Subject: Picking machine for orchard rows, 20 a year

Hello,

We equip an apple-growing group that can no longer find enough pickers. We need a wheeled cart with a robot arm that drives along the row by itself, picks the fruit, collects it on board and empties itself into bins whose rims stand 1.2 m high. We would take 20 a year.

The alley is 3.0 m clear. While driving, nothing may stand higher than 3.8 m, because of the hail nets. Between blocks it rides on a farm trailer with a 4.4 m bed that carries 2,500 kg. Hoses and ridges up to 120 mm high lie in its way.

It picks one side of the alley on each pass: apples of 50 to 90 mm, from 1.0 to 3.5 m above the ground and up to 1.5 m beyond its own side. The arm must handle 10 kg, since we will also mount our own tools on an ISO 9409-1-125-6-M10 flange. We want 200 kg of fruit on board before it unloads. The apples are sold fresh, so no more than 5% may be bruised.

Rows climb up to 15%, with a cross slope of up to 5°. Fully loaded, it must stay parked on 25%. It should drive at 1.5 km/h or more and run 4 hours on a charge at an average draw of 2.5 kW. It works in rain and dust, IP54, in air up to 35 °C. People walk in these rows, so it must stop when anyone comes within 4.5 m of the arm's base.

You are a small builder of farm machinery. Please plan on short-run tooling only, and on assembly with hand tools and a hoist.

Regards

The designer's answer:

## What the orchard asks of the machine

The trailer limits the empty machine to 2,500 kg. I estimate 2,100 kg, or 2,310 kg with 200 kg of fruit and 10 kg on the arm.

- **Climbing 15%:** 2,310 × 9.81 × 0.148 = 3.4 kN, plus about 1.8 kN of rolling drag on soil. That is 1,290 N m at each of two driven wheels of 1,000 mm.
- **Parked on 25%:** 5.5 kN, or 1,370 N m a wheel.
- **Farthest fruit:** 3.5 m high and 1.5 m beyond the side, it lies 2.1 m out and 1.65 m up from the shoulder axis.

## Where arm, fruit and bins go

The arm stands midway between the axles and picks on the left. The fruit crosses the front deck to an outrigger on the right, and the hopper stands behind that.

| Choice | Taken | Alternative | Why it loses |
|---|---|---|---|
| Fruit to hopper | Arm lays it on a belt ahead | Arm carries it to the hopper | The waist can't pass the rear, so it turns 231° instead of 80°: 3.1 s against 1.1 s each way at 75°/s |
| Lifting 1.1 m | Cleated belt at 40° | Plain belt at 20° | Needs 3.0 m of length against 1.3 m |
| Slow, heavy drives | Oil from two electric pumps | Electric gearmotors | Eight outdoor motors or actuators, each with its own drive |
| Emptying | Rear half of the hopper swings 30° | Tip the whole hopper | With 45° walls it must tip well past 45° |
| Arm cables | Through hollow joints | Outside | Branches catch them |

## Carrying it over soft ground

Two 100 × 60 × 6 tubes of S355 carry the deck. Half the loaded weight spread over the 2,830 mm wheelbase gives 4.0 kN m in each, and 4.0 kN m / 33 cm³ = 121 MPa. A doubled load over bumps would pass, but the arm stands at mid-span and the outrigger hangs on the right beam, so both beams must be worked out with their true loads.

Each rear wheel has a 50 cc oil motor and a 30:1 reducer, rated 2,000 N m in service. Its brake gives 60 × 30 = 1,800 N m. A flow divider keeps the gripping wheel pulling when the other is light. One cylinder and a tie rod steer the front wheels.

## An arm that reaches into the canopy

The shoulder is 1,850 mm high. The upper arm is 1,180 mm long, and the wrist centre lies 1,279 mm from the elbow. With the head level, the farthest fruit puts the wrist 2.13 m from the shoulder; the links give 2.46 m.

The loads below use estimated masses: upper arm 37 kg, elbow with two drives 48 kg, forearm to head 48 kg.

| Axis | Needs, N m | Rated, N m | Motor × ratio, before losses |
|---|---|---|---|
| Waist, leaning 10° | 550 | 1,500 | 22 × 159 = 3,500 |
| Shoulder, arm level | 2,200 | 2,500 | 3,500 |
| Elbow | 780 | 1,000 | 10 × 139 = 1,390 |
| Forearm roll | 76 from payload, plus hand and head | 140 | 3 × 100 = 300 |
| Bend | the same | 140 | 1.27 × 1.73 × 100 = 219 |
| Twist | stalk torque only | 60 | 2.4 × 100 = 240 |

Waist and shoulder share one drive design, so there is one set of parts to make and stock. The roll reducer's bearings take 980 N m of tilt, against about 500 N m from the level forearm. Every arm axis has a brake that closes without power.

## Holding an apple and letting it down gently

A 40 mm air cylinder closes two padded jaws through links. At 6 bar it pulls 630 N, which gives 315 × 29 / 80 = 114 N a jaw; a regulator turns that down for fruit.

The cross belt stands 30 mm above the level belt, so apples roll down a chute. Cleats on the incline are 124 mm apart, leaving 116 mm for a 90 mm apple. The level and incline rollers stand 171 mm apart: cleat tip and opposite belt need 99.5 + 67.5 = 167 mm. The 36 mm gap between the belts is too narrow for a 50 mm apple to fall through.

Foam 10 mm thick and a slit rubber curtain brake the fruit in the hopper. Two 25 mm cylinders open it with 2 × 4.9 kN × 0.229 m = 2.2 kN m.

## Making twenty a year

| Pieces | Material | Process | What it asks of the shape |
|---|---|---|---|
| Beams, legs, posts | S355 | Sawn tube, welded | Square cuts, but for two mitred hopper posts |
| Decks, pads, gussets, brackets | S235 | Laser, some folded | Flat blanks |
| Plinth, turntable, turret, arm links | Aluminium A356 | Sand-cast, milled | 8 mm general walls in the arm, draft, stock on seats |
| Wheel shafts, hub housings | S355 | Turned | Seats finished to size |
| Motor housings | Aluminium 6061-T6 | Turned | Both seats in one chucking |
| Belt side plates, bed bars | Aluminium 6061-T6 | Laser or sawn | One side plate serves either side |
| Shoulder cone, caps, junction box | PA12 | Powder printing | No tooling; sleeves under screws |
| Oil tanks | HDPE | Rotational moulding | Wide radii or chamfers, sponge under the straps |
| Foam liners; curtain | Foam; EPDM | Steel-rule die; laser | Flat |

Reducers, motors, pumps, valves, cylinders, bearings, tyres, belts, compressor, battery and safety electronics are bought.

## Power, hoses and the stop circuit

The battery holds 51.2 V × 280 Ah = 14.3 kWh. It feeds the pump motors and a 320 V supply for the arm. Hoses run in a trunk along the deck. The arm's loom has slack loops at the waist, elbow, fork and hand; seven lines pass the roll joint's 27 mm bore.

Stop buttons, a radio stop and four laser scanners open both contactors, remove the arm drives' torque and close the brakes.

## Putting it together and keeping it running

Weld and paint the frame; fit steering, hubs and wheels; then oil, air and controls. Build each arm drive on the bench and plug it in before seating it. The belts go on next, then the arm goes up from plinth to head by hoist, and oil is filled last. Wheel studs and bearings are press fits; how to seat them with hand tools must be worked out.

The 112 kg battery slides out over the rear bumper. Both the main tank and the receiver drain from under the deck. A hatch reaches the waist drive's plugs.

## Check against the brief

- **Alley 3.0 m:** met; about 2.50 m wide, 2.71 m at full steering lock and 2.80 m where the folded arm's head stands out on the left.
- **Height 3.8 m driving:** met at 3.43 m with the arm folded. Stretched up it would reach the nets, so the controller must keep it folded.
- **Trailer:** length met on the 4.4 m bed, 3.83 m, or 3.95 m at full lock. The 2,100 kg is an estimate, to be weighed.
- **120 mm obstacles:** to be tested. The scanners hang 150 mm up on unloaded tyres; flattening under load and sinking eat into the 30 mm of margin. If they use it up, the scanner beams must go higher.
- **Reach and fruit size:** met; the pads close to about 30 mm and take 100 mm.
- **10 kg payload:** shoulder and elbow have margin by estimate at rest; starting and stopping must be added. Roll and bend have 64 N m left for hand and head, to be tested.
- **Tool flange:** met, with six M10 threads on 125 mm, an 80 mm pilot and a 10 mm dowel.
- **200 kg of fruit:** missed. The carrier's sums count it, but hopper, posts and outrigger must still be worked out for it, and the lined hopper holds 0.14 m³, about 85 kg of apples. For 200 kg at this length and depth it would have to be 1.2 m wide inside, and outside the rear tyre that is more than the alley allows. Question to the buyer: may it empty at 85 kg, more than twice as often? If not, it must grow to 0.14 × 200 / 85 = 0.33 m³ backward and upward, where trailer and nets leave room, with a longer incline, and the fall into it be tested again.
- **Bins at 1.2 m:** height met; the hopper's lowest edge is at 1.53 m. The bin's walls have only about 50 mm of room beside the rear tyre and behind the hopper's posts, so docking is to be tested.
- **Bruising under 5%:** missed at the bin; the way there is to be tested. The drop from the incline onto foam is 250 to 400 mm, depending on where the apple leaves the belt. On the 45° slope the foam must stop half of that energy, like 200 mm of straight fall; within 10 mm that takes at least 20 g, and about twice that in real foam, so thicker foam or a flap at the belt's end must come first. From the hopper's edge to the bin's rim it is another 330 mm, and more into an empty bin. Such a bare fall bruises apples, so a soft sleeve must let them down into the bin, rise as the bin fills and fold up above its rim for docking, and be tried with fruit.
- **15% climb:** torque met, 2,000 against 1,290 N m; tyre grip to be tested. The driven wheels need 5.2 / 11.2 = 0.46, doubtful on wet grass, so lugged tyres or driven front wheels must be worked out.
- **Parking on 25%:** brake torque met, 1,800 against 1,370 N m; tyre grip to be tested. Only the rear wheels brake; on half the weight they need a grip of 5.5 / 11 = 0.5, and more with the nose downhill. That is too much for wet grass, so it must carry chocks for the front wheels.
- **5° cross slope:** to be tested. I estimate tipping at 20° with the arm over the outrigger; from 8° that side is barred to the arm.
- **1.5 km/h:** met at 2.0.
- **Driving and picking by itself:** not shown. Cameras and computer are drawn; their software must be written and proven in the rows.
- **4 hours:** met; 10 kWh is 70% of the battery.
- **IP54:** missed for the whole machine. The arm and control box are sealed for it, to be tested; pumps, chains and flywheel stand in the open. Every electrical part outside arm and box, such as the pump motors with their controllers, the battery, the valve coils and the stop buttons, must be bought to IP54, and the pump motors' cooling worked out.
- **35 °C:** to be tested. The cooler sheds 70 × 20 = 1.4 kW with oil at 55 °C; the oil's losses must be set against that.
- **Stop at 4.5 m:** missed while it drives, when only its path is watched. While the arm or a belt works the field is set to 5.3 m all round, to be tested, since each tyre hides a strip about 0.3 m deep, and trunks, which are taught and left out, hide whoever is behind them. While it drives, people must be detected all round too, farther out by its stopping way. The scanners' field would halt it at every trunk, so it needs safety-rated sensors that tell people from trunks, still to be found and proven; sensors must cover the strips and the trunks' shadows as well.

Also open: the front tyres pass the frame by under 20 mm at full lock, the chains run without covers, and oil lines share the machine with food. Chains and flywheel can catch fingers and must get closed guards. Mud can close the tyres' gap, so a smaller lock must be worked out. The oil must be a food-grade one that pumps and seals accept.

The model that follows has none of these changes yet. All of them, and the buyer's answer on 85 kg, must come before release.

design.py (build123d, millimetres) builds the pieces and their assembly, and ends with product, the parts list, where each made piece names the folder of its shop programs. Part 1 of 6:

FILE: design.py
"""Wheeled fruit picking robot: a six-axis arm, three belts and a clamshell hopper on a steered, hydraulically driven carrier."""
from collections import namedtuple
from contextlib import contextmanager
from functools import cache
from math import atan2, ceil, cos, degrees, hypot, pi, radians, sin, sqrt, tan

from build123d import *


# ================================================================ sizes

# Wheels and steering
TYRE_D, TYRE_W, RIM_D, DISH_D, CENTRE_D = 1000, 240, 690, 586, 335  # the tyre's width lets it pass the long beam at full lock
AXLE_X, AXLE_Z = 1415, TYRE_D / 2
WHEEL_BOLTS, WHEEL_CIRCLE = 10, 400
STUD_HOLE, STUD_KNURL, STUD_L, STUD_HEAD = 37, 0.08, 70, (55, 12)  # the knurl is so much over its hole
CARRIER_Y, CARRIER_T = 640, 20  # outer face of the wheel carriers
HUB_D, HUB_L, HUB_CIRCLE, HUB_SCREWS = 226, 190, 203, 8
HUB_BEARING, HUB_BEARING_Z, ANGLE_RING = (100, 180, 34), (28, 141), (128, 10)  # NH220E: an NJ220E and its angle ring HJ220E, 44 wide together
CARRIER_TOP, CARRIER_RIB, CARRIER_RIB_H, CARRIER_RIB_T = 311, ((136, -20), (36, 300)), 60, 12  # about the axle; two ribs run past the hub, inside the rim
TYRE_Z, HUB_DISC_Z, RIM_Z, RIM_T = 60, 212, 232, 12  # outward from the carrier
HUB_DISC_D, HUB_DISC_T, HUB_RECESS, RIM_PLAY = WHEEL_CIRCLE + 80, 30, 15, 0.4
WHEEL_STUB, WHEEL_STUB_L, WHEEL_KEY, WHEEL_KEYS = 80, 115, (22, 14, 110, -55), (0, 180)  # DIN 6885 keys: width, height, length, middle; their angles
KINGPIN_Y, KINGPIN_TOP, KINGPIN_CIRCLE = 555, 892, 120
KINGPIN_BEARING, KINGPIN_BEARING_Z = (60, 95, 23), (667, 837)  # 32012
SLEEVE_D, SLEEVE_Z, ARM_PLATE_Z, ARM_PLATE_T, CLEVIS = 116, (668, 862), 720, 15, 31  # the nut stands free under the sleeve; two plates hold each steering pin in double shear
UPPER_PLATE_Z, CLEVIS_Z, BUMPER_H = ARM_PLATE_Z + ARM_PLATE_T + CLEVIS, ARM_PLATE_Z + ARM_PLATE_T + CLEVIS / 2, 80
TIE_EYE, RAM_EYE, STEER_RAM = (-200, -40), (160, -30), 500  # from the kingpin, y outward
STEER_IN, STEER_OUT = 35, 29.5

# Frame
DECK, DECK_T, TUBE = 1035, 3, 60
BEAM_TOP = DECK - DECK_T
BEAM_Z, BEAM_UNDER = BEAM_TOP - TUBE / 2, BEAM_TOP - TUBE
REAR_X, FRONT_X, FRAME_Y, LONG_BEAM_W, CAP_T = -1445, 1655, 560, 100, 3
INNER_Y = FRAME_Y - LONG_BEAM_W
CROSS_BEAMS = (-1352, -1210, -680, -480, -130, 130, 480, 680, 1000, AXLE_X, FRONT_X - TUBE / 2)
CABLE_WAY, CABLE_HOLE, RISER_X = 100, 25, -1286  # two holes through every cross beam but the hose beam; lines rise to the frame between the rear tyres
HOSE_BEAM_X, HOSE_WAYS = CROSS_BEAMS[1], (300, 260, 220)  # each travel hose has a hole of its own, and brake hose and sensor lead share the third
REAR_BUMPER_X, BUMPER_STAY_Y = -1715, 250  # it guards the battery, which slides out over it
OUTRIGGER_X, OUTRIGGER_BEAMS = (-638, 1303), (-608, -130, 130, 380, 680, 1000)
RAIL_Y = -FRAME_Y - 2 * INNER_Y - TUBE / 2
DECK_SEAMS = (REAR_X, -680, 680, FRONT_X)
LEG_TOP, REAR_LEG_Z, DROP_Z = 1250, 630, 700
SCAN_Z, SCANNER_X, SCANNER_HALF, SCANNER_H, SCAN_DROP = 170, 295, 45, 95, 75  # two scanners hang under each axle, fore and aft of it, and see past the tyres on both sides
SCANNER_TUBE, SCANNER_BEAM_Z = 50, SCAN_Z + SCAN_DROP
AXLE_UNDER = {"Front": BEAM_UNDER - TUBE, "Rear": REAR_LEG_Z}
SIDE_STOP_X, SIDE_STOP_Y, BUTTON_PAD_T = -500, -1450, 8  # a stop button on the left long beam, and one at the outrigger's rear corner

# Conveyors
ROLLER_D, ROLLER_Z, BELT_T, SIDE_H, SIDE_T, SIDE_GAP = 127, 1210, 4, 86, 10, 7
ROLLER_BEARING, SNAP_RING = (30, 47, 9), (49.8, 1.7, 0.85)  # 61906 NR; its ring to ISO 464: diameter, distance from the face, thickness
ROLLER_KEY = (8, 7, 20, 33.5)  # DIN 6885 key
BED_T, BED_CLEAR, BED_BAR, BED_BAR_Z, BED_SCREW_IN = 4, 36, (15, 50), 18, 60  # slider beds, on cross bars behind the guard brackets
BED_BAR_CLEAR = 78  # from the last bar's middle to the idle roller at the start of its take-up
TAKE_UP_D, TAKE_UP, JACK_L, JACK_WEB = 58, (-12, 8), 40, 14  # each idle bearing slides so far, pushed by a jack screw
BELT_Y, INCLINE_ANGLE = -1235, 40.2
CHAIN_PITCH, CHAIN_Z, BIG_TEETH, SMALL_TEETH, LINK_CHAIN = 12.7, 40, 24, 12, 51  # 08B
TAIL_X = 608
LEVEL_X = TAIL_X + (LINK_CHAIN - BIG_TEETH) * CHAIN_PITCH / 2
CROSS_RISE = 30  # the cross belt stands so much higher, so that fruit rolls off it onto the level belt
CLEATS, CLEAT_H, CLEAT_T, CLEAT_W = 31, 32, 8, 330
POST, POST_WALL, POST_FOOT_T, POST_HOLE = 30, 3, 6, 20
POST_FLOAT, POST_WASHER = 3.5, (8.4, 23, 4)  # wide holes take up the frame's errors, and the level belt slides in them to tension its chain; DIN 6340
POST_DRAIN_D, POST_DRAIN_Z = 8, 12  # rain runs out of the open posts just over the weld at their foot
POST_TOPS = {"Tall post": 2257, "Short post": 1369, "Low post": 1205, "Cross post": 1205 + CROSS_RISE}
GUARD_T, GUARD_LINE = 2, ((-45, 74), (-1, 140), (-1, 222), (14, 245))  # outward from the side plate's face, up from the rollers
BRACKET_W, BRACKET_T, BRACKET_Z, BRACKET_HOLE = 26, 8, (20, 185), 31
BELT_MOTOR_BACK, BELT_MOTOR_H, BELT_MOTOR_FACE = 96, 35, 22
BELT_MOTOR_FEET = [(x, z) for x in (-44, 44) for z in (-25, -95)]
Conveyor = namedtuple("Conveyor", "at length width posts brackets guard")


def on_incline(x, post):
    """The screw of a post that stands at x, along and above the incline's middle line."""
    dx, dz, a = TAIL_X - x, POST_TOPS[post] - POST_HOLE - ROLLER_Z, radians(INCLINE_ANGLE)
    return dx * cos(a) + dz * sin(a), dz * cos(a) - dx * sin(a), post


LOW_HOLE = POST_TOPS["Low post"] - POST_HOLE - ROLLER_Z
INCLINE = Conveyor(Pos(TAIL_X, BELT_Y, ROLLER_Z) * Rot(0, 0, 180) * Rot(0, -INCLINE_ANGLE, 0), 1715, 400,
                   (on_incline(424, "Short post"), on_incline(-589, "Tall post")), tuple(115 + 380 * k for k in range(5)), (15, 1715))
LEVEL = Conveyor(Pos(LEVEL_X, BELT_Y, ROLLER_Z), 648, 400, ((78, LOW_HOLE, "Low post"), (475, LOW_HOLE, "Low post")), (83, 458), (4, 609))
CROSS = Conveyor(Pos(1095, 430, ROLLER_Z + CROSS_RISE) * Rot(0, 0, -90), 1355, 530, ((280, LOW_HOLE, "Cross post"), (860, LOW_HOLE, "Cross post")), (100, 625, 1150), (0, 1300))

# Hopper: its own origin is the lip where the halves meet
HOPPER_AT, HOPPER_DEPTH, HOPPER_W, HOPPER_SIDE_Y = Pos(-1283, BELT_Y, 1553), 552, 570, 275
HOPPER_T, HOPPER_GAP, EDGE_W, EDGE_T, LUG_T, LIP_TUBE, GATE_Y = 2, 2, 33, 16, 10, 30, HOPPER_SIDE_Y - 1
HOPPER_PIVOT, HOPPER_RAM_ROD, HOPPER_RAM_FOOT, HOPPER_OPENS = (0, 570), (-18, 335), (229, 253), 30
HOPPER_RAM = hypot(HOPPER_RAM_FOOT[0] - HOPPER_RAM_ROD[0], HOPPER_RAM_FOOT[1] - HOPPER_RAM_ROD[1])
HOPPER_POST, HOPPER_POST_X, HOPPER_POST_Y, HOPPER_POST_LAP = 50, 73, 245, 45  # the posts lap the back of their beam, which so clears the tyre
HOPPER_BEAM_X = HOPPER_AT.position.X + HOPPER_POST_X + (HOPPER_POST + LONG_BEAM_W) / 2
LINER_T, LINER_SPAN, LINER_TOP, HOPPER_INSIDE = 10, (8, 763), 518, HOPPER_SIDE_Y - EDGE_T - HOPPER_T  # foam along each slope and up the sides
CURTAIN_X, CURTAIN_Z, CURTAIN_W, CURTAIN_T, CURTAIN_STRIPS, CURTAIN_BAR = 280, (305, 550), 480, 5, 6, (28, 8)  # it brakes the fruit half way down the slope

# Tanks, air, pumps and controls
RACK_X, RACK_Y, SHELF_Z, RACK_CAP_T = (REAR_X + TUBE / 2, -795), (220, 524), 1495, 10
RACK_POSTS = [(x, y) for x in RACK_X for y in RACK_Y]
Tank = namedtuple("Tank", "at length width height corner")
MAIN_TANK, HEADER_TANK = Tank(Pos(-1105, 372, DECK), 552, 350, 325, 55), Tank(Pos(-1220, 372, SHELF_Z), 335, 260, 170, 26)
STRAP_W, STRAP_T, STRAP_Y, STRAP_FOOT = 30, 2, 76, 30
OIL_DRAIN, HAND_HOLE_D = [(150, 0)], 100  # the main tank is drained from under the deck, and cleaned through its rear end
STRAP_GAP, STOP_GAP, SPONGE_BITE = 8, 6, 0.3  # sponge in these gaps takes up the tanks' 1% of moulding error and their growth when warm
RECEIVER_AT, RECEIVER_D, RECEIVER_SHELL, RECEIVER_HEAD = Pos(-1195, -364, 1218), 355, 440, 112
SADDLE_X, SADDLE_W, SADDLE_H, SADDLE_T = (-193, 267), 344, 110, 4
RECEIVER_FEET, DRAIN, DRAIN_HOLE = [(x, y) for x in (-86, 195) for y in (-70, 70)], [(105, 0)], 50  # screwed and drained from under the deck
COMPRESSOR_AT, COMPRESSOR_PLATE = Location(Plane((-762, -800, 1197), x_dir=(1, 0, 0), z_dir=(0, -1, 0))), (-980, -600, -850, -542, 12)
COMPRESSOR_L, COMPRESSOR_FEET, FLYWHEEL_D = 220, [(x, z) for x in (-125, 125) for z in (17, -237)], 275
PUMP_Y, PUMP_AXIS, TRAVEL_PUMP_X, SERVICE_PUMP_X = -1360, 170, 36, 212
PUMP_SCREWS, PUMP_MOTOR_FEET = [(x, y) for x in (-48, 48) for y in (-32, 22)], [(x, z) for x in (-40, 40) for z in (-22, -318)]
PUMP_PORT = (64, -92)  # on each pump's back
TRUNK = ((-200, -880), (-500, -880), (-500, -445), (-715, -445), (-715, 60))  # the way of hoses and cables along the deck
VALVE_AT, VALVE_HALF, VALVE_FEET = Pos(120, -900, DECK), 135, [(x, y) for x in (-150, 150) for y in (-30, 30)]
COOLER_AT, COOLER_SIZE, COOLER_FEET = Pos(260, -740, DECK), (220, 120, 235), [(x, y) for x in (-70, 70) for y in (-72, 72)]  # behind the pumps
STEER_UNIT_AT, STEER_UNIT_FEET = Pos(1583, 0, DECK), [(-55, -70), (-55, 70), (-8, 74)]
BOX_AT, BOX_SIZE, BOX_FEET = Pos(-1120, -35, DECK), (500, 280, 300), [(x, y) for x in (-160, 225) for y in (-115, 115)]
BOARD_SIZE, BOARD_AT, BOARD_SPACER = (150, 100), (-150, -50), 12
BOARD_HOLES = [(x, y) for x in (-70, 0, 70) for y in (-45, 45)]
BOARD_PLUGS = {"supply": (-58, 36), "safety": (-34, 36), "node": (8, 36), "bus": (28, 36), "pressure": (50, 36), "valves": (-22, -36), "steering": (34, -36), "grip": (52, -36)}
BATTERY_SIZE, BATTERY_SCREWS, TRAY_T = (540, 880, 200), [(x, y) for x in (-220, 220) for y in (-330, 330)], 4
BATTERY_POLES, DISCONNECT_X, DISCONNECT_SIZE = -225, -115, (150, 90, 62)  # on its top, within reach from behind

# Arm
ARM_Y, YAW, LEAN, PITCH, ROLL, BEND = -190, 53, 40.5, 18.5, 81, 78
NOTCH_ANGLE = 155  # where the loom enters the plinth
WAIST_LOOP, CHEEK_LOOP, TWIST_COIL = (330, 170), 58, (20, 36, 76, 17)  # the loom's slack: outer and inner radius; radius; radius, start, length and quarter turns
PLINTH_D, PLINTH_H, FOOT_R, FOOT_BOLT_R, FOOT_BOLT_Y, FOOT_H, RIB_Y = 980, 281, 645, 570, 45, 36, 110
TABLE_D, TABLE_Z, TABLE_H, TABLE_FLOOR, TABLE_SEAT, TURRET_CIRCLE = 600, 1319, 96, 22, (570, 10), 530
TABLE_RIBS, TABLE_RIB_T, TABLE_RIB_H, TABLE_HUB = 12, 10, 76, (98, 112)  # ribs and a hub wall carry the arm's moment from the rim to the reducer
HATCH, HATCH_LAP, HATCH_T = (150, 280), 18, 2  # in the deck under the waist drive
GAUGE_D, GAUGE_DEPTH, SEAT_LEAD_IN = 7, 5, 1  # a two-pin gauge enters a reamed hole on each side of a joint at its zero
CLAMP_HOLE, TABLE_CLAMP_CIRCLE = 6.6, 450  # studs through such holes hold the castings on the mill; sealant fills the turntable's after
TURRET_SCREWS = [(TURRET_CIRCLE / 2 * cos(radians(a + q)), TURRET_CIRCLE / 2 * sin(radians(a + q))) for q in range(0, 360, 90) for a in (25, 45, 65)]
SHOULDER, SHOULDER_R, SLAB_Y, SLAB_BEVEL, CHEEK_Y, LOBE = (510, 435), 228, 61, 7, 85, (170, 200)
CONE_CIRCLE, CONE_SCREWS, CONE_H, CONE_POCKET, JUNCTION_CIRCLE = 312, 12, 83, 26, 122
UPPER_ARM, ARM_FACE_Y, PILOT, CAST_WALL, STOCK, DRAFT = 1180, -73, 3, 8, 3, 0.018
ARM_ROWS = ((40, -135, 105, 112), (180, -185, 80, 112), (320, -222, 50, 108), (460, -235, 30, 104), (600, -228, 18, 100),
            (740, -210, 14, 96), (880, -180, 19, 92), (1020, -143, 32, 88), (1160, -100, 52, 85))  # along, back, front, depth
Boss = namedtuple("Boss", "x d height floor opening cap")
SHOULDER_BOSS, ELBOW_BOSS = Boss(0, 296, 128, 22, 172, 198), Boss(UPPER_ARM, 240, 128, 20, 140, 165)
FOREARM_AXIS, BOX_U, NOSE_U, COLLAR_U, BOX_HALF = (95, 150), (-162, 181), 291, 404, (123, 147, 148)  # half widths at corner and waist, half height
COLLAR_D, ELBOW_RING_D, LUG_R, LUG_Y = 204, 276, 125, 150
ROLL_FACE, HUB_T, FOREARM_L, FOREARM_D, FOREARM_FLATS, FLANGE_T, FOREARM_CIRCLE = 410, 22, 365, 170, 112, 18, 186
FORK_U = ROLL_FACE - 4 + HUB_T + FOREARM_L
FORK_L, FORK_R, FORK_GAP, FORK_Y, FORK_RIM, FORK_ROOT, BEND_MOTOR_X = 477, 118, 50, 97, 111, 250, 165
FORK_STEP = (5, 6)  # along the inner edge of each cheek: how far in, how high
BEND_FACE, BEND_PAD, BEND_PLATE_T, BEND_BELT_Y, BEND_TEETH = 41, 78, 6, 102, (22, 38)
TRUNNION_BEARING, TRUNNION_CIRCLE, TRUNNION_FACE, TRUNNION_Y = (110, 140, 16), 94, 45, -72  # 6822
HAND_Y, HAND_R, NECK_L, TWIST_FACE, TOOL_FLANGE_T = 47, 60, 120, 285, 25
TOOL_CIRCLE, TOOL_PILOT = 125, 80  # ISO 9409-1-125-6-M10
HEAD_BASE_T, HEAD_GAP, HEAD_T = 12, 76, 6
CHEEK_Z, CHEEK_T, PAD_PLATE_T = 33, 6, 8
JAW_PIVOT, JAW_LEVER, JAW_GRIP, JAW_T, LINK_L, LINK_T = (390, 40), (-5, -29), (80, 0), 20, 34, 5
CROSSHEAD_X, CROSSHEAD_L, ROD_OUT = JAW_PIVOT[0] + JAW_LEVER[0] - LINK_L, 22, 40
BULKHEAD_X, GRIP_PIN, DOWEL_PRESS = CROSSHEAD_X - CROSSHEAD_L - ROD_OUT, 8, 0.02
CAMERA_X, CAMERA_UP, CAMERA_TILT, CAMERA_BRACKET_T = 280, 30, 22, 3  # the head's camera aims at the grip point
SIGHT_X, SIGHT_HALF = BULKHEAD_X + 22, (18, 27)  # it looks through a notch between the jaws, which widens from root to mouth

# Joint drives. z runs out of the output face.
Reducer = namedtuple("Reducer", "name flange circle screw count gap thick body length out out_circle out_screw out_count ratio kg play dowel dowel_circle")
Motor = namedtuple("Motor", "name stator air stack barrel screw hub hub_circle small journal bearing bore tube brake brake_l brake_nm kg lead_hole")
Drive = namedtuple("Drive", "size reducer motor")
LARGE = Drive("Large", Reducer("hollow cycloidal reducer 295, 159:1, 2500 N m, with angular-contact main bearings and lip seal", 295, 270, 12, 16, 16, 40, 245, 90, 210, 144, 12, 16, 159, 34, 0.08, 12, 180),
              Motor("frameless servo motor 190, 4 kW, 22 N m, 320 V", 190, 131, 48, 204, 8, 100, 80, 5, 60, ("6812", 78, 10), 50, (45, 2), 140, 24, 32, 6.4, 9))
MEDIUM = Drive("Medium", Reducer("hollow cycloidal reducer 220, 139:1, 1000 N m, with angular-contact main bearings and lip seal", 220, 198, 10, 12, 14, 32, 175, 75, 150, 116, 10, 12, 139, 14, 0.04, 8, 134),
               Motor("frameless servo motor 140, 2 kW, 10 N m, 320 V", 140, 96, 40, 152, 5, 74, 58, 4, 40, ("6808", 52, 7), 33, (30, 1.5), 120, 22, 18, 2.9, 7))
ROLLING = Drive("Roll", Reducer("hollow cycloidal reducer 180, 100:1, 265 N m, with lip seal and angular-contact main bearings for a tilting moment of 980 N m, 1960 at a stop",
                                180, 166, 6, 12, 15, 18, 150, 60, 134, 112, 8, 12, 100, 8.5, 0.04, 8, 112),
                Motor("frameless servo motor 115, 900 W, 3 N m, 320 V", 115, 82, 25, 125, 5, 66, 53, 3, 40, ("6808", 52, 7), 33, (30, 1.5), 90, 18, 4, 1.3, 5.5))
SMALL = Drive("Small", Reducer("hollow strain wave reducer size 32, 100:1, with crossed-roller bearing and lip seal", 142, 130, 5, 12, 19, 16, 116, 46, 100, 68, 6, 12, 100, 3.2, 0.02, 6, 86),
              Motor("frameless servo motor 85, 750 W, 2.4 N m, 320 V", 85, 56, 32, 94, 4, 44, 36, 3, 25, ("6805", 37, 7), 19, (18, 1), 72, 18, 3, 0.9, 5.5))
DRIVES = (LARGE, MEDIUM, ROLLING, SMALL)
ENCODER_L, MOTOR_LEAD, SHAFT_FLAT, SENSOR_SOCKET_H, SENSOR_TURN, CLAMP_RING_T = 10, 5, 1, 8, 20, 4
SOCKET_H, SOCKET_L = {"Large": 16, "Medium": 10.5, "Roll": 10.5, "Small": 9.5}, 13  # each socket looks backward along its motor, and passes the reducer's pilot with its plug in
LEAD_ANGLE, LEAD_D = {"Large": 180, "Medium": 300, "Roll": 60, "Small": 60}, {"Large": 10, "Medium": 7, "Roll": 5, "Small": 5}

WAIST = Pos(0, ARM_Y, 0) * Rot(0, 0, YAW)
TURRET = WAIST * Pos(0, 0, TABLE_Z + TABLE_H)
UPPER = TURRET * Pos(SHOULDER[0], 0, SHOULDER[1]) * Rot(0, -LEAN, 0)
ELBOW = UPPER * Pos(0, 0, UPPER_ARM) * Rot(0, LEAN - PITCH, 0)
FOREARM = ELBOW * Pos(0, *FOREARM_AXIS) * Rot(ROLL, 0, 0)
FORK = FOREARM * Pos(FORK_U, 0, 0)
HAND = FORK * Pos(FORK_L, 0, 0) * Rot(0, BEND, 0)
HEAD_FROM_BEND = TWIST_FACE - 4 + TOOL_FLANGE_T
HEAD = HAND * Pos(HEAD_FROM_BEND, 0, 0) * Rot(-90, 0, 0)

S235, S355, CRMO, C45 = "mild steel S235", "structural steel S355", "alloy steel 42CrMo4", "steel C45"
A356, AL6061, AL5052 = "aluminium A356", "aluminium 6061-T6", "aluminium 5052-H32"
GREY, GREY_PLASTIC, GREY_RUBBER, DARK = "#5c5e6c paint", "#5c5e6c plastic", "#545662 rubber", "blackened steel"
FLAKE = "grey zinc flake"
TIGHT, HEAVY = 0.006, 0.018  # interference a side, on the seats of ball and of roller bearings
PITCHES = {3: 0.5, 4: 0.7, 5: 0.8, 6: 1, 8: 1.25, 10: 1.5, 12: 1.75, 16: 2, 20: 2.5, 36: 4}
CLEAR = {3: 3.4, 4: 4.5, 5: 5.5, 6: 6.6, 8: 9, 10: 11, 12: 13.5, 16: 17.5, 20: 22, 36: 37}
HEAD_D = {3: 5.5, 4: 7, 5: 8.5, 6: 10, 8: 13, 10: 16, 12: 18, 16: 24, 20: 30}
NUT = {6: (10, 3), 8: (13, 6.8), 12: (18, 6), 16: (24, 14.8), 36: (55, 31)}  # across flats, and height; M6 and M12 are thin nuts

# ================================================================ features

CUT, MID = Mode.SUBTRACT, [(0, 0)]
PIECES = {}


def made(name, material, finish=GREY, **words):
    PIECES[name] = {"folder": name.lower().replace(" ", "_").replace("-", "_"), "material": material, "finish": finish, **words}


def bought(name, sold_as, grams, finish=GREY, material="steel", **words):
    PIECES[name] = {"bought": sold_as, "grams": round(grams, 1), "finish": finish, "material": material, **words}


def ring(count, d, start=0):
    return [(d / 2 * cos(radians(start) + 2 * pi * k / count), d / 2 * sin(radians(start) + 2 * pi * k / count)) for k in range(count)]


def facing(origin, way, x=None):
    return Plane(origin, x_dir=x or ((0, 1, 0) if way[0] else (1, 0, 0)), z_dir=way)


def shape(corners, plane=Plane.XY):
    """A sketch of corners (x, y), or (x, y, radius) where they are rounded."""
    with BuildSketch(plane) as sketch:
        Polygon(*[c[:2] for c in corners], align=None)
        for x, y, radius in (c for c in corners if len(c) == 3):
            fillet(sketch.vertices().sort_by_distance((x, y, 0))[0], radius)
    return sketch.sketch


def spin(corners, plane=Plane.XY, mode=Mode.ADD):
    """Revolves corners (r, z) about the plane's z."""
    revolve(shape(corners, Plane(plane.origin, x_dir=plane.x_dir, z_dir=-plane.y_dir)), Axis(plane.origin, plane.z_dir), mode=mode)


def prism(corners, z0, z1, plane=Plane.XY, mode=Mode.ADD):
    extrude(shape(corners, plane.offset(z0)), z1 - z0, dir=plane.z_dir, mode=mode)


def oblong(x0, x1, y0, y1, r=0):
    return [(*c, r) if r else c for c in ((x0, y0), (x1, y0), (x1, y1), (x0, y1))]


def block(x0, x1, y0, y1, z0, z1, r=0, plane=Plane.XY, mode=Mode.ADD):
    prism(oblong(x0, x1, y0, y1, r), z0, z1, plane, mode)


def rods(points, d, z0, z1, plane=Plane.XY, mode=Mode.ADD, sides=0):
    """Round bosses, or prisms of so many sides that are d across their flats."""
    with BuildSketch(plane.offset(z0)) as sketch:
        with Locations(*points):
            RegularPolygon(d / 2, sides, major_radius=False) if sides else Circle(d / 2)
    extrude(sketch.sketch, z1 - z0, dir=plane.z_dir, mode=mode)


def drill(points, d, z0, z1, plane=Plane.XY):
    rods(points, d, z0, z1, plane, CUT)


def slot(length, width, z0, z1, plane=Plane.XY, mode=Mode.ADD):
    with BuildSketch(plane.offset(z0)) as sketch:
        SlotOverall(length, width)
    extrude(sketch.sketch, z1 - z0, dir=plane.z_dir, mode=mode)


def loop(r0, r1, distance, plane=Plane.XY):
    """The outline of a band round two wheels that lie along x."""
    a = (r0 - r1) / distance
    b = sqrt(1 - a * a)
    with BuildSketch(plane) as sketch:
        with BuildLine():
            ThreePointArc((r0 * a, r0 * b), (-r0, 0), (r0 * a, -r0 * b))
            Line((r0 * a, -r0 * b), (distance + r1 * a, -r1 * b))
            ThreePointArc((distance + r1 * a, -r1 * b), (distance + r1, 0), (distance + r1 * a, r1 * b))
            Line((distance + r1 * a, r1 * b), (r0 * a, r0 * b))
        make_face()
    return sketch.sketch


def fold(line, thickness, radius, y0, y1):
    """Sheet that is folded along y; line is its middle in x and z."""
    ways = [Vector(b[0] - a[0], b[1] - a[1]).normalized() for a, b in zip(line, line[1:])]
    sides = []
    for side in (1, -1):
        corners = []
        for k, point in enumerate(line):
            a, b = ways[max(k - 1, 0)], ways[min(k, len(ways) - 1)]
            spot = Vector(*point) + Vector(-a.Y - b.Y, a.X + b.X) * (side * thickness / 2 / (1 + a.dot(b)))
            corners.append((spot.X, spot.Y) if k in (0, len(ways)) else (spot.X, spot.Y, radius + thickness * (a.cross(b).Z * side < 0)))
        sides += corners[::side]
    prism(sides, -y1, -y0, Plane.XZ)


def taps(points, d, z0, z1, plane=Plane.XY, male=False, pitch=None):
    """Threads of a bought part, from their mouth at z0."""
    return [{"male": male, "d": d, "pitch": pitch or PITCHES[d], "from": list(plane.from_local_coords((x, y, z0))), "to": list(plane.from_local_coords((x, y, z1)))} for x, y in points]


class Seat(namedtuple("Seat", "name plane d height inner mouth", defaults=[0, 0])):
    """What the mill takes off a casting: a round or ring-shaped room that stands on the plane, with a lead-in at the height of its mouth."""

    def lead_in(self):
        """The radius and height, inside the seat, from which its lead-in rises at 45 degrees."""
        return self.d / 2 - 0.5, self.mouth - SEAT_LEAD_IN - 0.5

    def solid(self):
        room = Solid.make_cylinder(self.d / 2, self.height, self.plane)
        if self.mouth:
            r, z = self.lead_in()
            room += Solid.make_cone(r, r + 4, 4, self.plane.offset(z))
        return room - Solid.make_cylinder(self.inner / 2, self.height, self.plane) if self.inner else room


def gauge_hole(plane, r, z, angle=180):
    """A zeroing hole in a round wall of radius r about the plane's z."""
    drill([(0, z)], GAUGE_D, r - GAUGE_DEPTH, r + 3, Plane(plane.location * Rot(0, 0, angle) * Plane.YZ.location))


def ridge(plane, half, least=2):
    """Leaves stock with draft on a face that stands along the pull; the plane's x is the pull, and its z looks out."""
    edge, crest = least - 20 * DRAFT, least + half * DRAFT
    prism([(-half - 20, edge), (0, crest), (half + 20, edge), (half + 20, 25), (-half - 20, 25)], -half - 20, half + 20, Plane(plane.origin, x_dir=plane.x_dir, z_dir=-plane.y_dir), CUT)


def machine(skin, room, seats):
    """A casting: its skin, less its core and its machined seats."""
    add(skin)
    add(room, mode=CUT)
    for seat in seats:
        add(seat.solid(), mode=CUT)


# ================================================================ standard parts


@cache
def make_cap_screw(d, length):
    with BuildPart() as screw:
        spin([(0, -length), (d / 2, -length), (d / 2, 0), (HEAD_D[d] / 2, 0), (HEAD_D[d] / 2, 0.9 * d), (0.44 * HEAD_D[d], d), (0, d)])
        rods(MID, 0.8 * d, 0.45 * d, d, mode=CUT, sides=6)
    return screw.part


@cache
def make_button_screw(d, length):
    with BuildPart() as screw:
        spin([(0, -length), (d / 2, -length), (d / 2, 0), (0.88 * d, 0), (0.88 * d, 0.1 * d), (0.7 * d, 0.35 * d), (0.4 * d, 0.55 * d), (0, 0.55 * d)])
        rods(MID, 0.6 * d, 0.2 * d, d, mode=CUT, sides=6)
    return screw.part


@cache
def make_sunk_screw(d, length):
    with BuildPart() as screw:
        spin([(0, -length), (d / 2, -length), (d / 2, -0.62 * d), (1.1 * d, -0.02 * d), (1.1 * d, 0), (0, 0)])
        rods(MID, 0.62 * d, -0.4 * d, 0, mode=CUT, sides=6)
    return screw.part


def countersink(points, d, z, sink, plane=Plane.XY):
    """Holes for ISO 10642 screws whose heads end at z; the cone runs on through the cast skin."""
    for x, y in points:
        spin([(0, z - 40), (CLEAR[d] / 2, z - 40), (CLEAR[d] / 2, z - 1.12 * d + CLEAR[d] / 2), (1.12 * d + sink, z + sink), (0, z + sink)], plane.shift_origin(plane.from_local_coords((x, y, 0))), CUT)


@cache
def make_set_screw(d, length):
    with BuildPart() as screw:
        spin([(0, -length), (0.33 * d, -length), (d / 2, 0.17 * d - length), (d / 2, 0), (0, 0)])
        rods(MID, d / 2, -0.55 * d, 0, mode=CUT, sides=6)
    return screw.part


@cache
def make_hexagon_bolt(d, length, head):
    with BuildPart() as bolt:
        rods(MID, NUT[d][0], 0, head, sides=6)
        spin([(0, 0), (0, -length), (0.43 * d, -length), (d / 2, 0.07 * d - length), (d / 2, 0)])
    return bolt.part


@cache
def make_nut(d, over_collar=0):
    flats, height = NUT[d]
    with BuildPart() as nut:
        rods(MID, flats, 0, height, sides=6)
        spin([(d / 2, 0), (flats / 2, 0), (0.6 * flats, 0.06 * flats), (0.6 * flats, height - 0.06 * flats), (flats / 2, height), (d / 2, height)], mode=Mode.INTERSECT)
        if over_collar:
            spin([(d / 2, height), (0.47 * flats, height), (0.4 * flats, over_collar), (d / 2, over_collar)])
    return nut.part


@cache
def make_shoulder_screw(d, length, thread, reach):
    """ISO 7379: the shoulder stands on z = 0, the thread runs down."""
    with BuildPart() as screw:
        spin([(0, -reach), (thread / 2, -reach), (thread / 2, 0), (d / 2 - 0.02, 0), (d / 2 - 0.02, length), (0.75 * d, length), (0.75 * d, length + 0.7 * d), (0, length + 0.7 * d)])
        rods(MID, d / 2, length + 0.25 * d, length + d, mode=CUT, sides=6)
    return screw.part


@cache
def make_sleeve(bore, d, length):
    """Dowels, bushes, spacers, seals, clips and magnet rings."""
    with BuildPart() as sleeve:
        rods(MID, d, 0, length)
        if bore:
            drill(MID, bore, 0, length)
    return sleeve.part


@cache
def make_inner_ring(bore, d, width):  # balls or rollers and their cage are one ridge on this ring
    r, track = (2 * bore + d) / 6, (d - bore) / 7
    with BuildPart() as race:
        spin([(bore / 2, 0), (r, 0), (r, 0.25 * width), (r + track, 0.25 * width), (r + track, 0.75 * width), (r, 0.75 * width), (r, width), (bore / 2, width)])
    return race.part


@cache
def make_outer_ring(bore, d, width, snap_ring=None):
    r, track, play = (2 * bore + d) / 6 + 0.03, (d - bore) / 7, 0.03
    lip = r + 0.6 * track
    with BuildPart() as race:
        spin([(lip, 0), (d / 2, 0), (d / 2, width), (lip, width), (lip, 0.75 * width + play), (r + track, 0.75 * width + play), (r + track, 0.25 * width - play), (lip, 0.25 * width - play)])
        if snap_ring:
            spin(oblong(d / 2 - 1, snap_ring[0] / 2, width - snap_ring[1] - snap_ring[2], width - snap_ring[1]))
    return race.part


def bearing(name, sold_as, grams):
    bought(f"{name} inner ring", sold_as, 0.45 * grams, "steel")
    bought(f"{name} outer ring", sold_as, 0.55 * grams, "steel")


@cache
def make_lock_nut(thread, d, height):
    """KM nut with four notches for a hook spanner."""
    with BuildPart() as nut:
        spin([(thread / 2, 0), (d / 2 - 4, 0), (d / 2, 4), (d / 2, height), (thread / 2, height)])
        with PolarLocations(d / 2, 4):
            Box(7, 8, 2 * height, mode=CUT)
    return nut.part


@cache
def make_key(width, height, length):
    with BuildPart() as key:
        slot(length, width + 2 * TIGHT, 0, height)
    return key.part


def keyway(d, key, angle=0):
    """The floor of a keyway in a shaft along z: it looks outward, at this angle from +x."""
    return Plane(Rot(0, 0, angle) * facing((d / 2 - round(0.62 * key[1]), 0, key[3]), (1, 0, 0), (0, 0, 1)).location)


def flatted(d, z0, z1, mode=Mode.ADD):
    """A motor shaft, or its bore, with a flat toward +x."""
    with BuildSketch(Plane.XY.offset(z0)) as sketch:
        Circle(d / 2)
        with Locations((0.9 * d, 0)):
            Rectangle(d, d, mode=CUT)
    extrude(sketch.sketch, z1 - z0, dir=(0, 0, 1), mode=mode)


def tube(w, h, wall, length):
    block(-w / 2, w / 2, -h / 2, h / 2, 0, length, 1.5 * wall)
    block(wall - w / 2, w / 2 - wall, wall - h / 2, h / 2 - wall, 0, length, 0.5 * wall, mode=CUT)


# ================================================================ frame

TUBES = {  # width, height, wall, length
    "Long beam": (LONG_BEAM_W, TUBE, 6, FRONT_X - REAR_X - 2 * CAP_T),
    "Cross beam": (TUBE, TUBE, 4, 2 * INNER_Y),
    "Hose beam": (TUBE, TUBE, 6, 2 * INNER_Y),
    "Axle beam": (TUBE, TUBE, 6, 2 * FRAME_Y),
    "Outrigger rail": (TUBE, TUBE, 4, OUTRIGGER_X[1] - OUTRIGGER_X[0] - 2 * CAP_T),
    "Outrigger stub": (TUBE, TUBE, 4, 210),
    "Rear leg": (TUBE, TUBE, 6, LEG_TOP - CAP_T - REAR_LEG_Z),
    "Front leg": (TUBE, TUBE, 6, LEG_TOP - CAP_T - KINGPIN_TOP - CARRIER_T),
    "Drop post": (TUBE, TUBE, 4, BEAM_TOP - DROP_Z),
    "Bumper": (BUMPER_H, TUBE, 6, 2 * (INNER_Y - TUBE)),
    "Bumper stay": (TUBE, TUBE, 4, REAR_X - REAR_BUMPER_X),
    "Scanner beam": (SCANNER_TUBE, SCANNER_TUBE, 5, 2 * (SCANNER_X + 65)),
    **{f"{end} scanner post": (SCANNER_TUBE, SCANNER_TUBE, 5, z - SCANNER_BEAM_Z - SCANNER_TUBE) for end, z in AXLE_UNDER.items()},
    "Rack post": (TUBE, TUBE, 3, SHELF_Z - 2 - RACK_CAP_T - DECK),
    "Hopper beam": (TUBE, LONG_BEAM_W, 6, -BELT_Y + HOPPER_POST_Y + HOPPER_POST / 2 - FRAME_Y),
    "Hopper lip": (LIP_TUBE, LIP_TUBE, 2, HOPPER_W),
    **{name: (POST, POST, POST_WALL, top - DECK - POST_FOOT_T) for name, top in POST_TOPS.items()},
}
STOP_SCREWS, CAMERA_SCREWS, HEAD_CAMERA_SCREWS, SCANNER_SCREWS, RESISTOR_SCREWS = ([(-x, 0), (x, 0)] for x in (40, 52, 33, 53, 127))
ON_BUMPER = {"Stop button": (-250, STOP_SCREWS), "Camera": (0, CAMERA_SCREWS)}
for name in TUBES:
    made(name, S355)


@cache
def make_tube(name):
    w, h, wall, length = TUBES[name]
    with BuildPart() as piece:
        tube(w, h, wall, length)
        if name == "Cross beam":
            drill([(0, length / 2 + y) for y in (-CABLE_WAY, CABLE_WAY)], CABLE_HOLE, -h, h, Plane.XZ)
        elif name == "Hose beam":
            drill([(0, length / 2 + side * y) for y in HOSE_WAYS for side in (-1, 1)], CABLE_HOLE, -h, h, Plane.XZ)
            drill([(0, length / 2 + y) for y, _ in RESISTOR_SCREWS], 5, -h, 0, Plane.XZ)
        elif name == "Bumper":
            drill([(0, length / 2 + y + dy) for y, screws in ON_BUMPER.values() for dy, _ in screws], 5, -h, 0, Plane.XZ)
        elif name == "Scanner beam":
            drill([(0, length / 2 + side * SCANNER_X + dx) for side in (-1, 1) for dx, _ in SCANNER_SCREWS], 5, 0, h, Plane.XZ)
        elif name in POST_TOPS:
            drill([(0, length - POST_HOLE)], 8 + 2 * POST_FLOAT, -h, h, Plane.XZ)
            drill([(0, POST_DRAIN_Z)], POST_DRAIN_D, -w, w, Plane.YZ)
    return piece.part


CAPS = {"Beam cap": (LONG_BEAM_W, TUBE), "Tube cap": (TUBE, TUBE), "Bumper cap": (BUMPER_H, TUBE), "Scanner beam cap": (SCANNER_TUBE, SCANNER_TUBE)}
for name in CAPS:
    made(name, S235)


@cache
def make_cap(name):
    w, h = CAPS[name]
    with BuildPart() as cap:
        block(-w / 2, w / 2, -h / 2, h / 2, 0, CAP_T, 6)
    return cap.part


def on_deck(at, points):
    """Where the foot holes of a unit fall on the deck; units with a level shaft give them in x and z."""
    upright = Plane(at).z_dir.Z > 0.5
    return [tuple((at * (Pos(a, b, 0) if upright else Pos(a, 0, b))).position)[:2] for a, b in points]


def belt_motor_at(conveyor):
    side = conveyor.width / 2 + 5 + CHAIN_Z - BELT_MOTOR_FACE
    start, out = (conveyor.at * Pos(0, -side, 0)).position, -Plane(conveyor.at).y_dir
    along = Vector(0, 0, 1).cross(out)
    return Location(Plane(Vector(start.X, start.Y, DECK + BELT_MOTOR_H) + along * BELT_MOTOR_BACK, x_dir=along, z_dir=out))


def pump_at(x):
    return Location(facing((x, PUMP_Y, DECK + PUMP_AXIS), (0, -1, 0)))


def strap_feet(tank):
    return [(side * (tank.length / 2 + STRAP_FOOT), y) for side in (-1, 1) for y in (-STRAP_Y, STRAP_Y)]


PLINTH_FEET = [Pos(0, ARM_Y, 0) * Rot(0, 0, a) for a in range(0, 360, 90)]
PLINTH_BOLTS = [p for foot in PLINTH_FEET for p in on_deck(foot, [(FOOT_BOLT_R, -FOOT_BOLT_Y), (FOOT_BOLT_R, FOOT_BOLT_Y)])]
DECK_BOLTS = {  # M8 screws with nuts under the deck
    "pumps": [p for x in (TRAVEL_PUMP_X, SERVICE_PUMP_X) for p in on_deck(pump_at(x), PUMP_MOTOR_FEET)],
    "valves": on_deck(VALVE_AT, VALVE_FEET), "steering": on_deck(STEER_UNIT_AT, STEER_UNIT_FEET),
    "cooler": on_deck(COOLER_AT, COOLER_FEET), "box": on_deck(BOX_AT, BOX_FEET), "tank": on_deck(MAIN_TANK.at, strap_feet(MAIN_TANK)),
}
DECK_WAYS, WAY_D = [(RISER_X + 5, 158), (-815, -35), (-830, -400), (1520, -150), (-830, -320)], 60  # for cables and hoses
HATCH_SCREWS = [(x * (HATCH[0] + HATCH_LAP) / 2, y * (HATCH[1] / 2 - 10)) for x in (-1, 1) for y in (-1, 0, 1)]
DECKS = {name: (x0, x1, -FRAME_Y, FRAME_Y) for name, x0, x1 in zip(("Rear deck", "Middle deck", "Front deck"), DECK_SEAMS, DECK_SEAMS[1:])}
DECKS["Outrigger deck"] = (*OUTRIGGER_X, RAIL_Y - TUBE / 2, -FRAME_Y)
for name in DECKS:
    made(name, S235)


@cache
def make_deck(name):
    x0, x1, y0, y1 = DECKS[name]
    holes = [(*p, CLEAR[8]) for points in DECK_BOLTS.values() for p in points] + [(*p, CLEAR[20]) for p in PLINTH_BOLTS] + [(*p, WAY_D) for p in DECK_WAYS]
    holes += [(*p, CLEAR[10]) for p in on_deck(RECEIVER_AT, RECEIVER_FEET)] + [(*p, DRAIN_HOLE) for p in on_deck(RECEIVER_AT, DRAIN)] + [(x, ARM_Y + y, 4) for x, y in HATCH_SCREWS]
    holes += [(*p, WAY_D) for p in on_deck(MAIN_TANK.at, OIL_DRAIN)]
    with BuildPart() as deck:
        block(x0, x1, y0, y1, 0, DECK_T)
        for x, y, d in holes:
            if x0 < x < x1 and y0 < y < y1:
                drill([(x, y)], d, 0, DECK_T)
        if name == "Middle deck":
            block(-HATCH[0] / 2, HATCH[0] / 2, ARM_Y - HATCH[1] / 2, ARM_Y + HATCH[1] / 2, 0, DECK_T, 20, mode=CUT)
        for conveyor in (INCLINE, CROSS):  # the belt motors slide to tension their chains
            at = belt_motor_at(conveyor)
            for x, y in on_deck(at, BELT_MOTOR_FEET):
                if x0 < x < x1 and y0 < y < y1:
                    slot(CLEAR[8] + 8, CLEAR[8], 0, DECK_T, Plane((x, y, 0), x_dir=Plane(at).x_dir, z_dir=(0, 0, 1)), CUT)
    return deck.part


made("Hatch cover", S235)


@cache
def make_hatch_cover():
    x, y = (size / 2 + HATCH_LAP for size in HATCH)
    with BuildPart() as cover:
        block(-x, x, -y, y, 0, HATCH_T, 10)
        drill(HATCH_SCREWS, CLEAR[4], 0, HATCH_T)
    return cover.part


made("Plinth pad", S235)
PAD_T = 25


@cache
def make_plinth_pad():
    with BuildPart() as pad:
        block(510, 650, -100, 100, 0, PAD_T, 4)
        drill([(FOOT_BOLT_R, -FOOT_BOLT_Y), (FOOT_BOLT_R, FOOT_BOLT_Y)], 20, 0, PAD_T)
    return pad.part


made("Button pad", S235)
SIDE_STOPS = [Location(facing((SIDE_STOP_X, FRAME_Y + BUTTON_PAD_T, BEAM_Z), (0, 1, 0))), Location(facing((OUTRIGGER_X[0] - BUTTON_PAD_T, SIDE_STOP_Y, BEAM_Z), (-1, 0, 0)))]


@cache
def make_button_pad():
    with BuildPart() as pad:
        block(-52, 52, -20, 20, 0, BUTTON_PAD_T, 4)
        drill(STOP_SCREWS, 5, 0, BUTTON_PAD_T)
    return pad.part


made("Leg gusset", S235)


@cache
def make_leg_gusset():
    with BuildPart() as gusset:
        prism([(-TUBE / 2, 0), (-TUBE / 2, REAR_LEG_Z + TUBE - BEAM_UNDER), (TUBE / 2, REAR_LEG_Z + TUBE - BEAM_UNDER), (155, -15), (155, 0)], 0, 10)
    return gusset.part


made("Leg foot", S235)


@cache
def make_leg_foot():
    with BuildPart() as foot:
        block(-85, 85, -85, 85, 0, CARRIER_T, 55)
        drill(ring(8, KINGPIN_CIRCLE, 22.5), 12, 0, CARRIER_T)
    return foot.part


made("Ram lug", S235)
RAM_LUG_AT = Pos(AXLE_X + RAM_EYE[0], KINGPIN_Y + RAM_EYE[1] - STEER_RAM, ARM_PLATE_Z)


@cache
def make_ram_lug():
    reach = FRONT_X - RAM_LUG_AT.position.X
    with BuildPart() as lug:
        prism([(-28, -28, 24), (reach, -110), (reach, 28), (-28, 28, 24)], 0, ARM_PLATE_T)
        drill(MID, STEERING_RAM.pin, 0, ARM_PLATE_T)
    return lug.part


made("Battery tray", S235)
TRAY_Y = BATTERY_SIZE[1] / 2 + TRAY_T / 2 + 8
TRAY_LINE = [(-TRAY_Y, 55), (-TRAY_Y, TRAY_T / 2), (TRAY_Y, TRAY_T / 2), (TRAY_Y, 55)]


@cache
def make_battery_tray():
    with BuildPart() as tray:
        fold(TRAY_LINE, TRAY_T, 5, -BATTERY_SIZE[0] / 2, BATTERY_SIZE[0] / 2)
        drill([(y, x) for x, y in BATTERY_SCREWS], CLEAR[10], 0, TRAY_T)
    return tray.part


made("Shelf", S235)
SHELF_Y = (RACK_Y[1] - RACK_Y[0] + TUBE) / 2 + 4
SHELF_LINE = [(-SHELF_Y, -20), (-SHELF_Y, -1), (SHELF_Y, -1), (SHELF_Y, -20)]
SHELF_AT = HEADER_TANK.at * Rot(0, 0, -90)


@cache
def make_shelf():
    x = HEADER_TANK.at.position.X
    with BuildPart() as shelf:
        fold(SHELF_LINE, 2, 2, RACK_X[0] - TUBE / 2 - x, RACK_X[1] + TUBE / 2 - x)
        drill([(y, x) for x, y in strap_feet(HEADER_TANK)] + [(HEADER_TANK.at.position.Y - py, px - x) for px, py in RACK_POSTS], CLEAR[8], -2, 0)
        drill(MID, 60, -2, 0)
    return shelf.part


made("Rack cap", S235)
made("Tank stop", S235)
TANK_STOP_T, TANK_STOP_HALF, TANK_STOP_H = 6, 50, 32


@cache
def make_tank_stop():
    with BuildPart() as stop:
        prism([(-TANK_STOP_HALF, 0), (TANK_STOP_HALF, 0), (TANK_STOP_HALF, TANK_STOP_H, 6), (-TANK_STOP_HALF, TANK_STOP_H, 6)], 0, TANK_STOP_T)
    return stop.part


@cache
def make_rack_cap():
    with BuildPart() as cap:
        block(-TUBE / 2, TUBE / 2, -TUBE / 2, TUBE / 2, 0, RACK_CAP_T, 4)
        drill(MID, 8, 0, RACK_CAP_T)
    return cap.part


made("Saddle", S235)
SADDLE_LINE = [(-SADDLE_W / 2, SADDLE_H), (-SADDLE_W / 2, SADDLE_T / 2), (SADDLE_W / 2, SADDLE_T / 2), (SADDLE_W / 2, SADDLE_H)]


@cache
def make_saddle():
    with BuildPart() as saddle:
        fold(SADDLE_LINE, SADDLE_T, 5, *SADDLE_X)
        drill([(y, x) for x, y in RECEIVER_FEET], CLEAR[10], 0, SADDLE_T)
        drill([(y, x) for x, y in DRAIN], DRAIN_HOLE, 0, SADDLE_T)
    return saddle.part


made("Compressor plate", S235)
made("Compressor bracket", S235)
BRACKET_LINE = [(FRAME_Y, DECK - 2), (-COMPRESSOR_PLATE[2] - 2, DECK - 2), (-COMPRESSOR_PLATE[2] - 2, DECK - 35)]


@cache
def make_compressor_plate():
    with BuildPart() as plate:
        block(*COMPRESSOR_PLATE[:4], 0, COMPRESSOR_PLATE[4], 6)
        drill(on_deck(COMPRESSOR_AT, COMPRESSOR_FEET), 10, 0, COMPRESSOR_PLATE[4])
    return plate.part


@cache
def make_compressor_bracket():
    with BuildPart() as bracket:
        fold(BRACKET_LINE, 4, 5, COMPRESSOR_PLATE[0], COMPRESSOR_PLATE[0] + 190)
    return bracket.part


WHEEL = f"wheel {TYRE_D} x {TYRE_W}: pneumatic tyre for 1500 kg at 10 km/h on a ten-hole steel rim"

bought("Tyre", WHEEL, 46000, GREY_RUBBER, "rubber")
bought("Rim", WHEEL, 34000)


@cache
def make_tyre():
    r, lip, z0, z1 = TYRE_D / 2, RIM_D / 2, TYRE_Z, TYRE_Z + TYRE_W
    tread = [c for z in (z0 + TYRE_W * k / 5 for k in range(1, 5)) for c in ((r, z - 7), (r - 12, z - 4), (r - 12, z + 4), (r, z + 7))]
    with BuildPart() as tyre:
        spin([(lip - 10, z0 + 10), (lip, z0 + 10), (lip, z0), (r, z0, 12), *tread, (r, z1, 12), (lip, z1), (lip, z1 - 10), (lip - 10, z1 - 10)])
    return tyre.part


@cache
def make_rim():
    lip, dish, bore, z0, z1 = RIM_D / 2, DISH_D / 2, (CENTRE_D + RIM_PLAY) / 2, TYRE_Z, TYRE_Z + TYRE_W
    with BuildPart() as rim:
        spin([(bore, RIM_Z + 1), (bore + 1, RIM_Z), (lip - 16, RIM_Z), (lip - 16, z0 + 2), (lip, z0 + 2), (lip, z0 + 10), (lip - 10, z0 + 10), (lip - 10, z1 - 10), (lip, z1 - 10),
              (lip, z1 - 2), (dish, RIM_Z + RIM_T), (bore, RIM_Z + RIM_T)])
        drill(ring(WHEEL_BOLTS, WHEEL_CIRCLE), CLEAR[36], RIM_Z, RIM_Z + RIM_T)
    return rim.part


bought("Wheel bolt", "press-in wheel stud M36 x 70, 10.9, with a knurled neck for a 37 drilled hole", 790, FLAKE, threads=taps(MID, 36, HUB_DISC_Z - RIM_Z - 2, -STUD_L, male=True))
bought("Wheel nut", "hexagon nut ISO 4032, class 8, for M36", 390, GREY, threads=taps(MID, 36, 0, NUT[36][1]))


@cache
def make_wheel_bolt():  # the knurl is drawn plain
    neck, head, grip = (STUD_HOLE + STUD_KNURL) / 2, STUD_HEAD[0] / 2, RIM_Z - HUB_DISC_Z - 3
    with BuildPart() as stud:
        spin([(0, -STUD_L), (15.5, -STUD_L), (18, 2.5 - STUD_L), (18, -grip - 2), (neck, -grip), (neck, 0), (head, 0), (head, STUD_HEAD[1] - 2), (head - 2, STUD_HEAD[1]), (0, STUD_HEAD[1])])
    return stud.part


made("Hub disc", S235)
SHAFT_SPIGOT, SEAL_D, HUB_FACE = 110, 130, Plane.XY.offset(RIM_Z - HUB_DISC_Z)
HUB_BACK = [Seat("recess for the shaft", facing((0, 0, HUB_RECESS), (0, 0, -1)), SHAFT_SPIGOT + 0.2, HUB_RECESS, mouth=HUB_RECESS)]
HUB_FRONT = [Seat("hub face and wheel pilot", HUB_FACE, HUB_DISC_D + 20, HUB_DISC_T, CENTRE_D)]
HUB_FRONT += [Seat("stud hole", Plane((x, y, -1)), STUD_HOLE, HUB_DISC_T) for x, y in ring(WHEEL_BOLTS, WHEEL_CIRCLE)]


@cache
def hub_disc_blank():
    with BuildPart() as blank:
        rods(MID, HUB_DISC_D, 0, HUB_DISC_T)
    return blank.part


@cache
def make_hub_disc():
    """It is welded to its shaft from behind. Face, wheel pilot and stud holes are cut after that, true to the journals."""
    pilot = CENTRE_D / 2
    with BuildPart() as disc:
        add(hub_disc_blank())
        for seat in HUB_BACK + HUB_FRONT:
            add(seat.solid(), mode=CUT)
        spin([(pilot - SEAT_LEAD_IN, HUB_DISC_T), (pilot, HUB_DISC_T - SEAT_LEAD_IN), (pilot, HUB_DISC_T)], mode=CUT)
    return disc.part


WHEEL_THREAD = (HUB_BEARING[0], 2, 8, HUB_BEARING_Z[0] - 5)
HUB_SPACER_Z = (HUB_BEARING_Z[0] + HUB_BEARING[2] + ANGLE_RING[1], HUB_BEARING_Z[1] - ANGLE_RING[1])
for name in ("Front wheel shaft", "Drive wheel shaft"):
    made(name, S355, threads=taps(MID, WHEEL_THREAD[0], *WHEEL_THREAD[2:], male=True, pitch=WHEEL_THREAD[1]))


@cache
def make_wheel_shaft(driven):
    """Only the outer bearing and its angle ring are pressed on. The inner one is pushed on, and the nut clamps it against the angle rings and the spacer."""
    r, start, relief, seat, shoulder = HUB_BEARING[0] / 2, WHEEL_THREAD[2], WHEEL_THREAD[3], HUB_BEARING_Z[0], HUB_BEARING_Z[1] + HUB_BEARING[2]
    end = [(0, -WHEEL_STUB_L), (WHEEL_STUB / 2 - 1, -WHEEL_STUB_L), (WHEEL_STUB / 2, 1 - WHEEL_STUB_L), (WHEEL_STUB / 2, start)] if driven else [(0, start)]
    with BuildPart() as shaft:
        spin([*end, (r - 1.5, start), (r, start + 1.5), (r, relief), (r - 1.6, relief), (r - 1.6, seat), (r, seat), (r, HUB_SPACER_Z[0]), (r - 0.5, HUB_SPACER_Z[0]), (r - 0.5, HUB_SPACER_Z[1]),
              (r + HEAVY, HUB_SPACER_Z[1]), (r + HEAVY, shoulder), (SEAL_D / 2 - 1, shoulder), (SEAL_D / 2, shoulder + 2),
              (SEAL_D / 2, HUB_DISC_Z), (SHAFT_SPIGOT / 2, HUB_DISC_Z), (SHAFT_SPIGOT / 2, RIM_Z - 7), (SHAFT_SPIGOT / 2 - 1, RIM_Z - 6), (0, RIM_Z - 6)])
        for angle in WHEEL_KEYS * driven:
            slot(WHEEL_KEY[2], WHEEL_KEY[0], 0, WHEEL_KEY[1], keyway(WHEEL_STUB, WHEEL_KEY, angle), CUT)
    return shaft.part


made("Hub housing", S355)


@cache
def make_hub_housing():
    r, seat, inner, outer = HUB_D / 2, HUB_BEARING[1] / 2 - HEAVY, HUB_BEARING_Z[0] + HUB_BEARING[2], HUB_BEARING_Z[1]
    with BuildPart() as housing:
        spin([(seat + 1, 0), (r - 1, 0), (r, 1), (r, 40), (r - 11, 55), (r - 11, HUB_L - 1), (r - 12, HUB_L), (seat + 1, HUB_L), (seat, HUB_L - 1), (seat, outer), (seat - 6, outer),
              (seat - 6, inner), (seat, inner), (seat, 1)])
        drill(ring(HUB_SCREWS, HUB_CIRCLE, 22.5), 12, 0, 30)
    return housing.part


made("Hub spacer", S355, "steel")


@cache
def make_hub_spacer():
    """With both angle rings it is as long as the housing's shoulder, so the rollers keep their own end float under the tightened nut."""
    bore, r, length = HUB_BEARING[0] / 2 + 0.1, HUB_BEARING[0] / 2 + 9, HUB_SPACER_Z[1] - HUB_SPACER_Z[0]
    with BuildPart() as spacer:
        spin([(bore + 1.5, 0), (r - 0.5, 0), (r, 0.5), (r, length - 0.5), (r - 0.5, length), (bore + 1.5, length), (bore, length - 1.5), (bore, 1.5)])
    return spacer.part


bearing("Hub bearing", "cylindrical roller bearing NJ220E", 3500)
bought("Angle ring", "angle ring HJ220E, which makes its bearing an NH220E", 400, "steel")
bought("Hub seal", "radial lip seal 130 x 180 x 12", 210, "black rubber", "rubber NBR")
bought("Hub nut", "self-locking nut KMK20, M100 x 2", 700, "steel", threads=taps(MID, 100, 0, 18, pitch=2))
bought("Wheel key", "parallel key DIN 6885 A 22 x 14 x 110", 255, "steel")
made("Wheel carrier", S355)
made("Carrier rib", S355)
made("Hub cover", S235)


@cache
def make_wheel_carrier():
    foot, low = CARRIER_RIB[0]
    with BuildPart() as carrier:
        rods(MID, HUB_D + 24, 0, CARRIER_T)
        prism([(-foot - 16, low - 15, 10), (foot + 16, low - 15, 10), (70, CARRIER_TOP, 15), (-70, CARRIER_TOP, 15)], 0, CARRIER_T)
        drill(MID, HUB_BEARING[1] - 20, 0, CARRIER_T)
        drill(ring(HUB_SCREWS, HUB_CIRCLE, 22.5), CLEAR[12], 0, CARRIER_T)
    return carrier.part


@cache
def make_carrier_rib():
    (x0, z0), (x1, z1) = CARRIER_RIB
    length = round(hypot(x1 - x0, z1 - z0))
    with BuildPart() as rib:
        prism([(0, 0), (length, 0), (length, 12), (length - 70, CARRIER_RIB_H, 30), (100, CARRIER_RIB_H, 30), (0, 12)], 0, CARRIER_RIB_T)
    return rib.part


@cache
def make_hub_cover():
    with BuildPart() as cover:
        rods(MID, HUB_D + 4, 0, 5)
        drill(ring(HUB_SCREWS, HUB_CIRCLE, 22.5), CLEAR[12], 0, 5)
    return cover.part


KINGPIN_THREAD = (KINGPIN_BEARING[0], 2, KINGPIN_BEARING_Z[0] - 20, KINGPIN_BEARING_Z[0] - 4)
made("Vertical shaft", CRMO, threads=taps(MID, KINGPIN_THREAD[0], *KINGPIN_THREAD[2:], male=True, pitch=KINGPIN_THREAD[1]))
made("Knuckle sleeve", S355)
bought("Knuckle bearing cone", "cone of a taper roller bearing 32012, with a Nilos sealing ring", 400, "steel")
bought("Knuckle bearing cup", "cup of a taper roller bearing 32012", 200, "steel")
CUP_W, RACEWAY = 17.5, (39.5, 44.5)
bought("Knuckle nut", "self-locking nut KMK12, M60 x 2", 160, "steel", threads=taps(MID, 60, 0, 14, pitch=2))


@cache
def make_bearing_cup():
    """The cup's back stands on z = 0, and the cone's at the bearing's width."""
    with BuildPart() as cup:
        spin([(RACEWAY[0], 0), (KINGPIN_BEARING[1] / 2, 0), (KINGPIN_BEARING[1] / 2, CUP_W), (RACEWAY[1], CUP_W)])
    return cup.part


@cache
def make_bearing_cone():  # rollers and cage are one piece with the cone
    bore, _, width = KINGPIN_BEARING
    with BuildPart() as cone:
        spin([(bore / 2, 0), (RACEWAY[0] - 0.03, 0), (RACEWAY[1] - 0.03, CUP_W), (RACEWAY[0], width), (bore / 2, width)])
    return cone.part
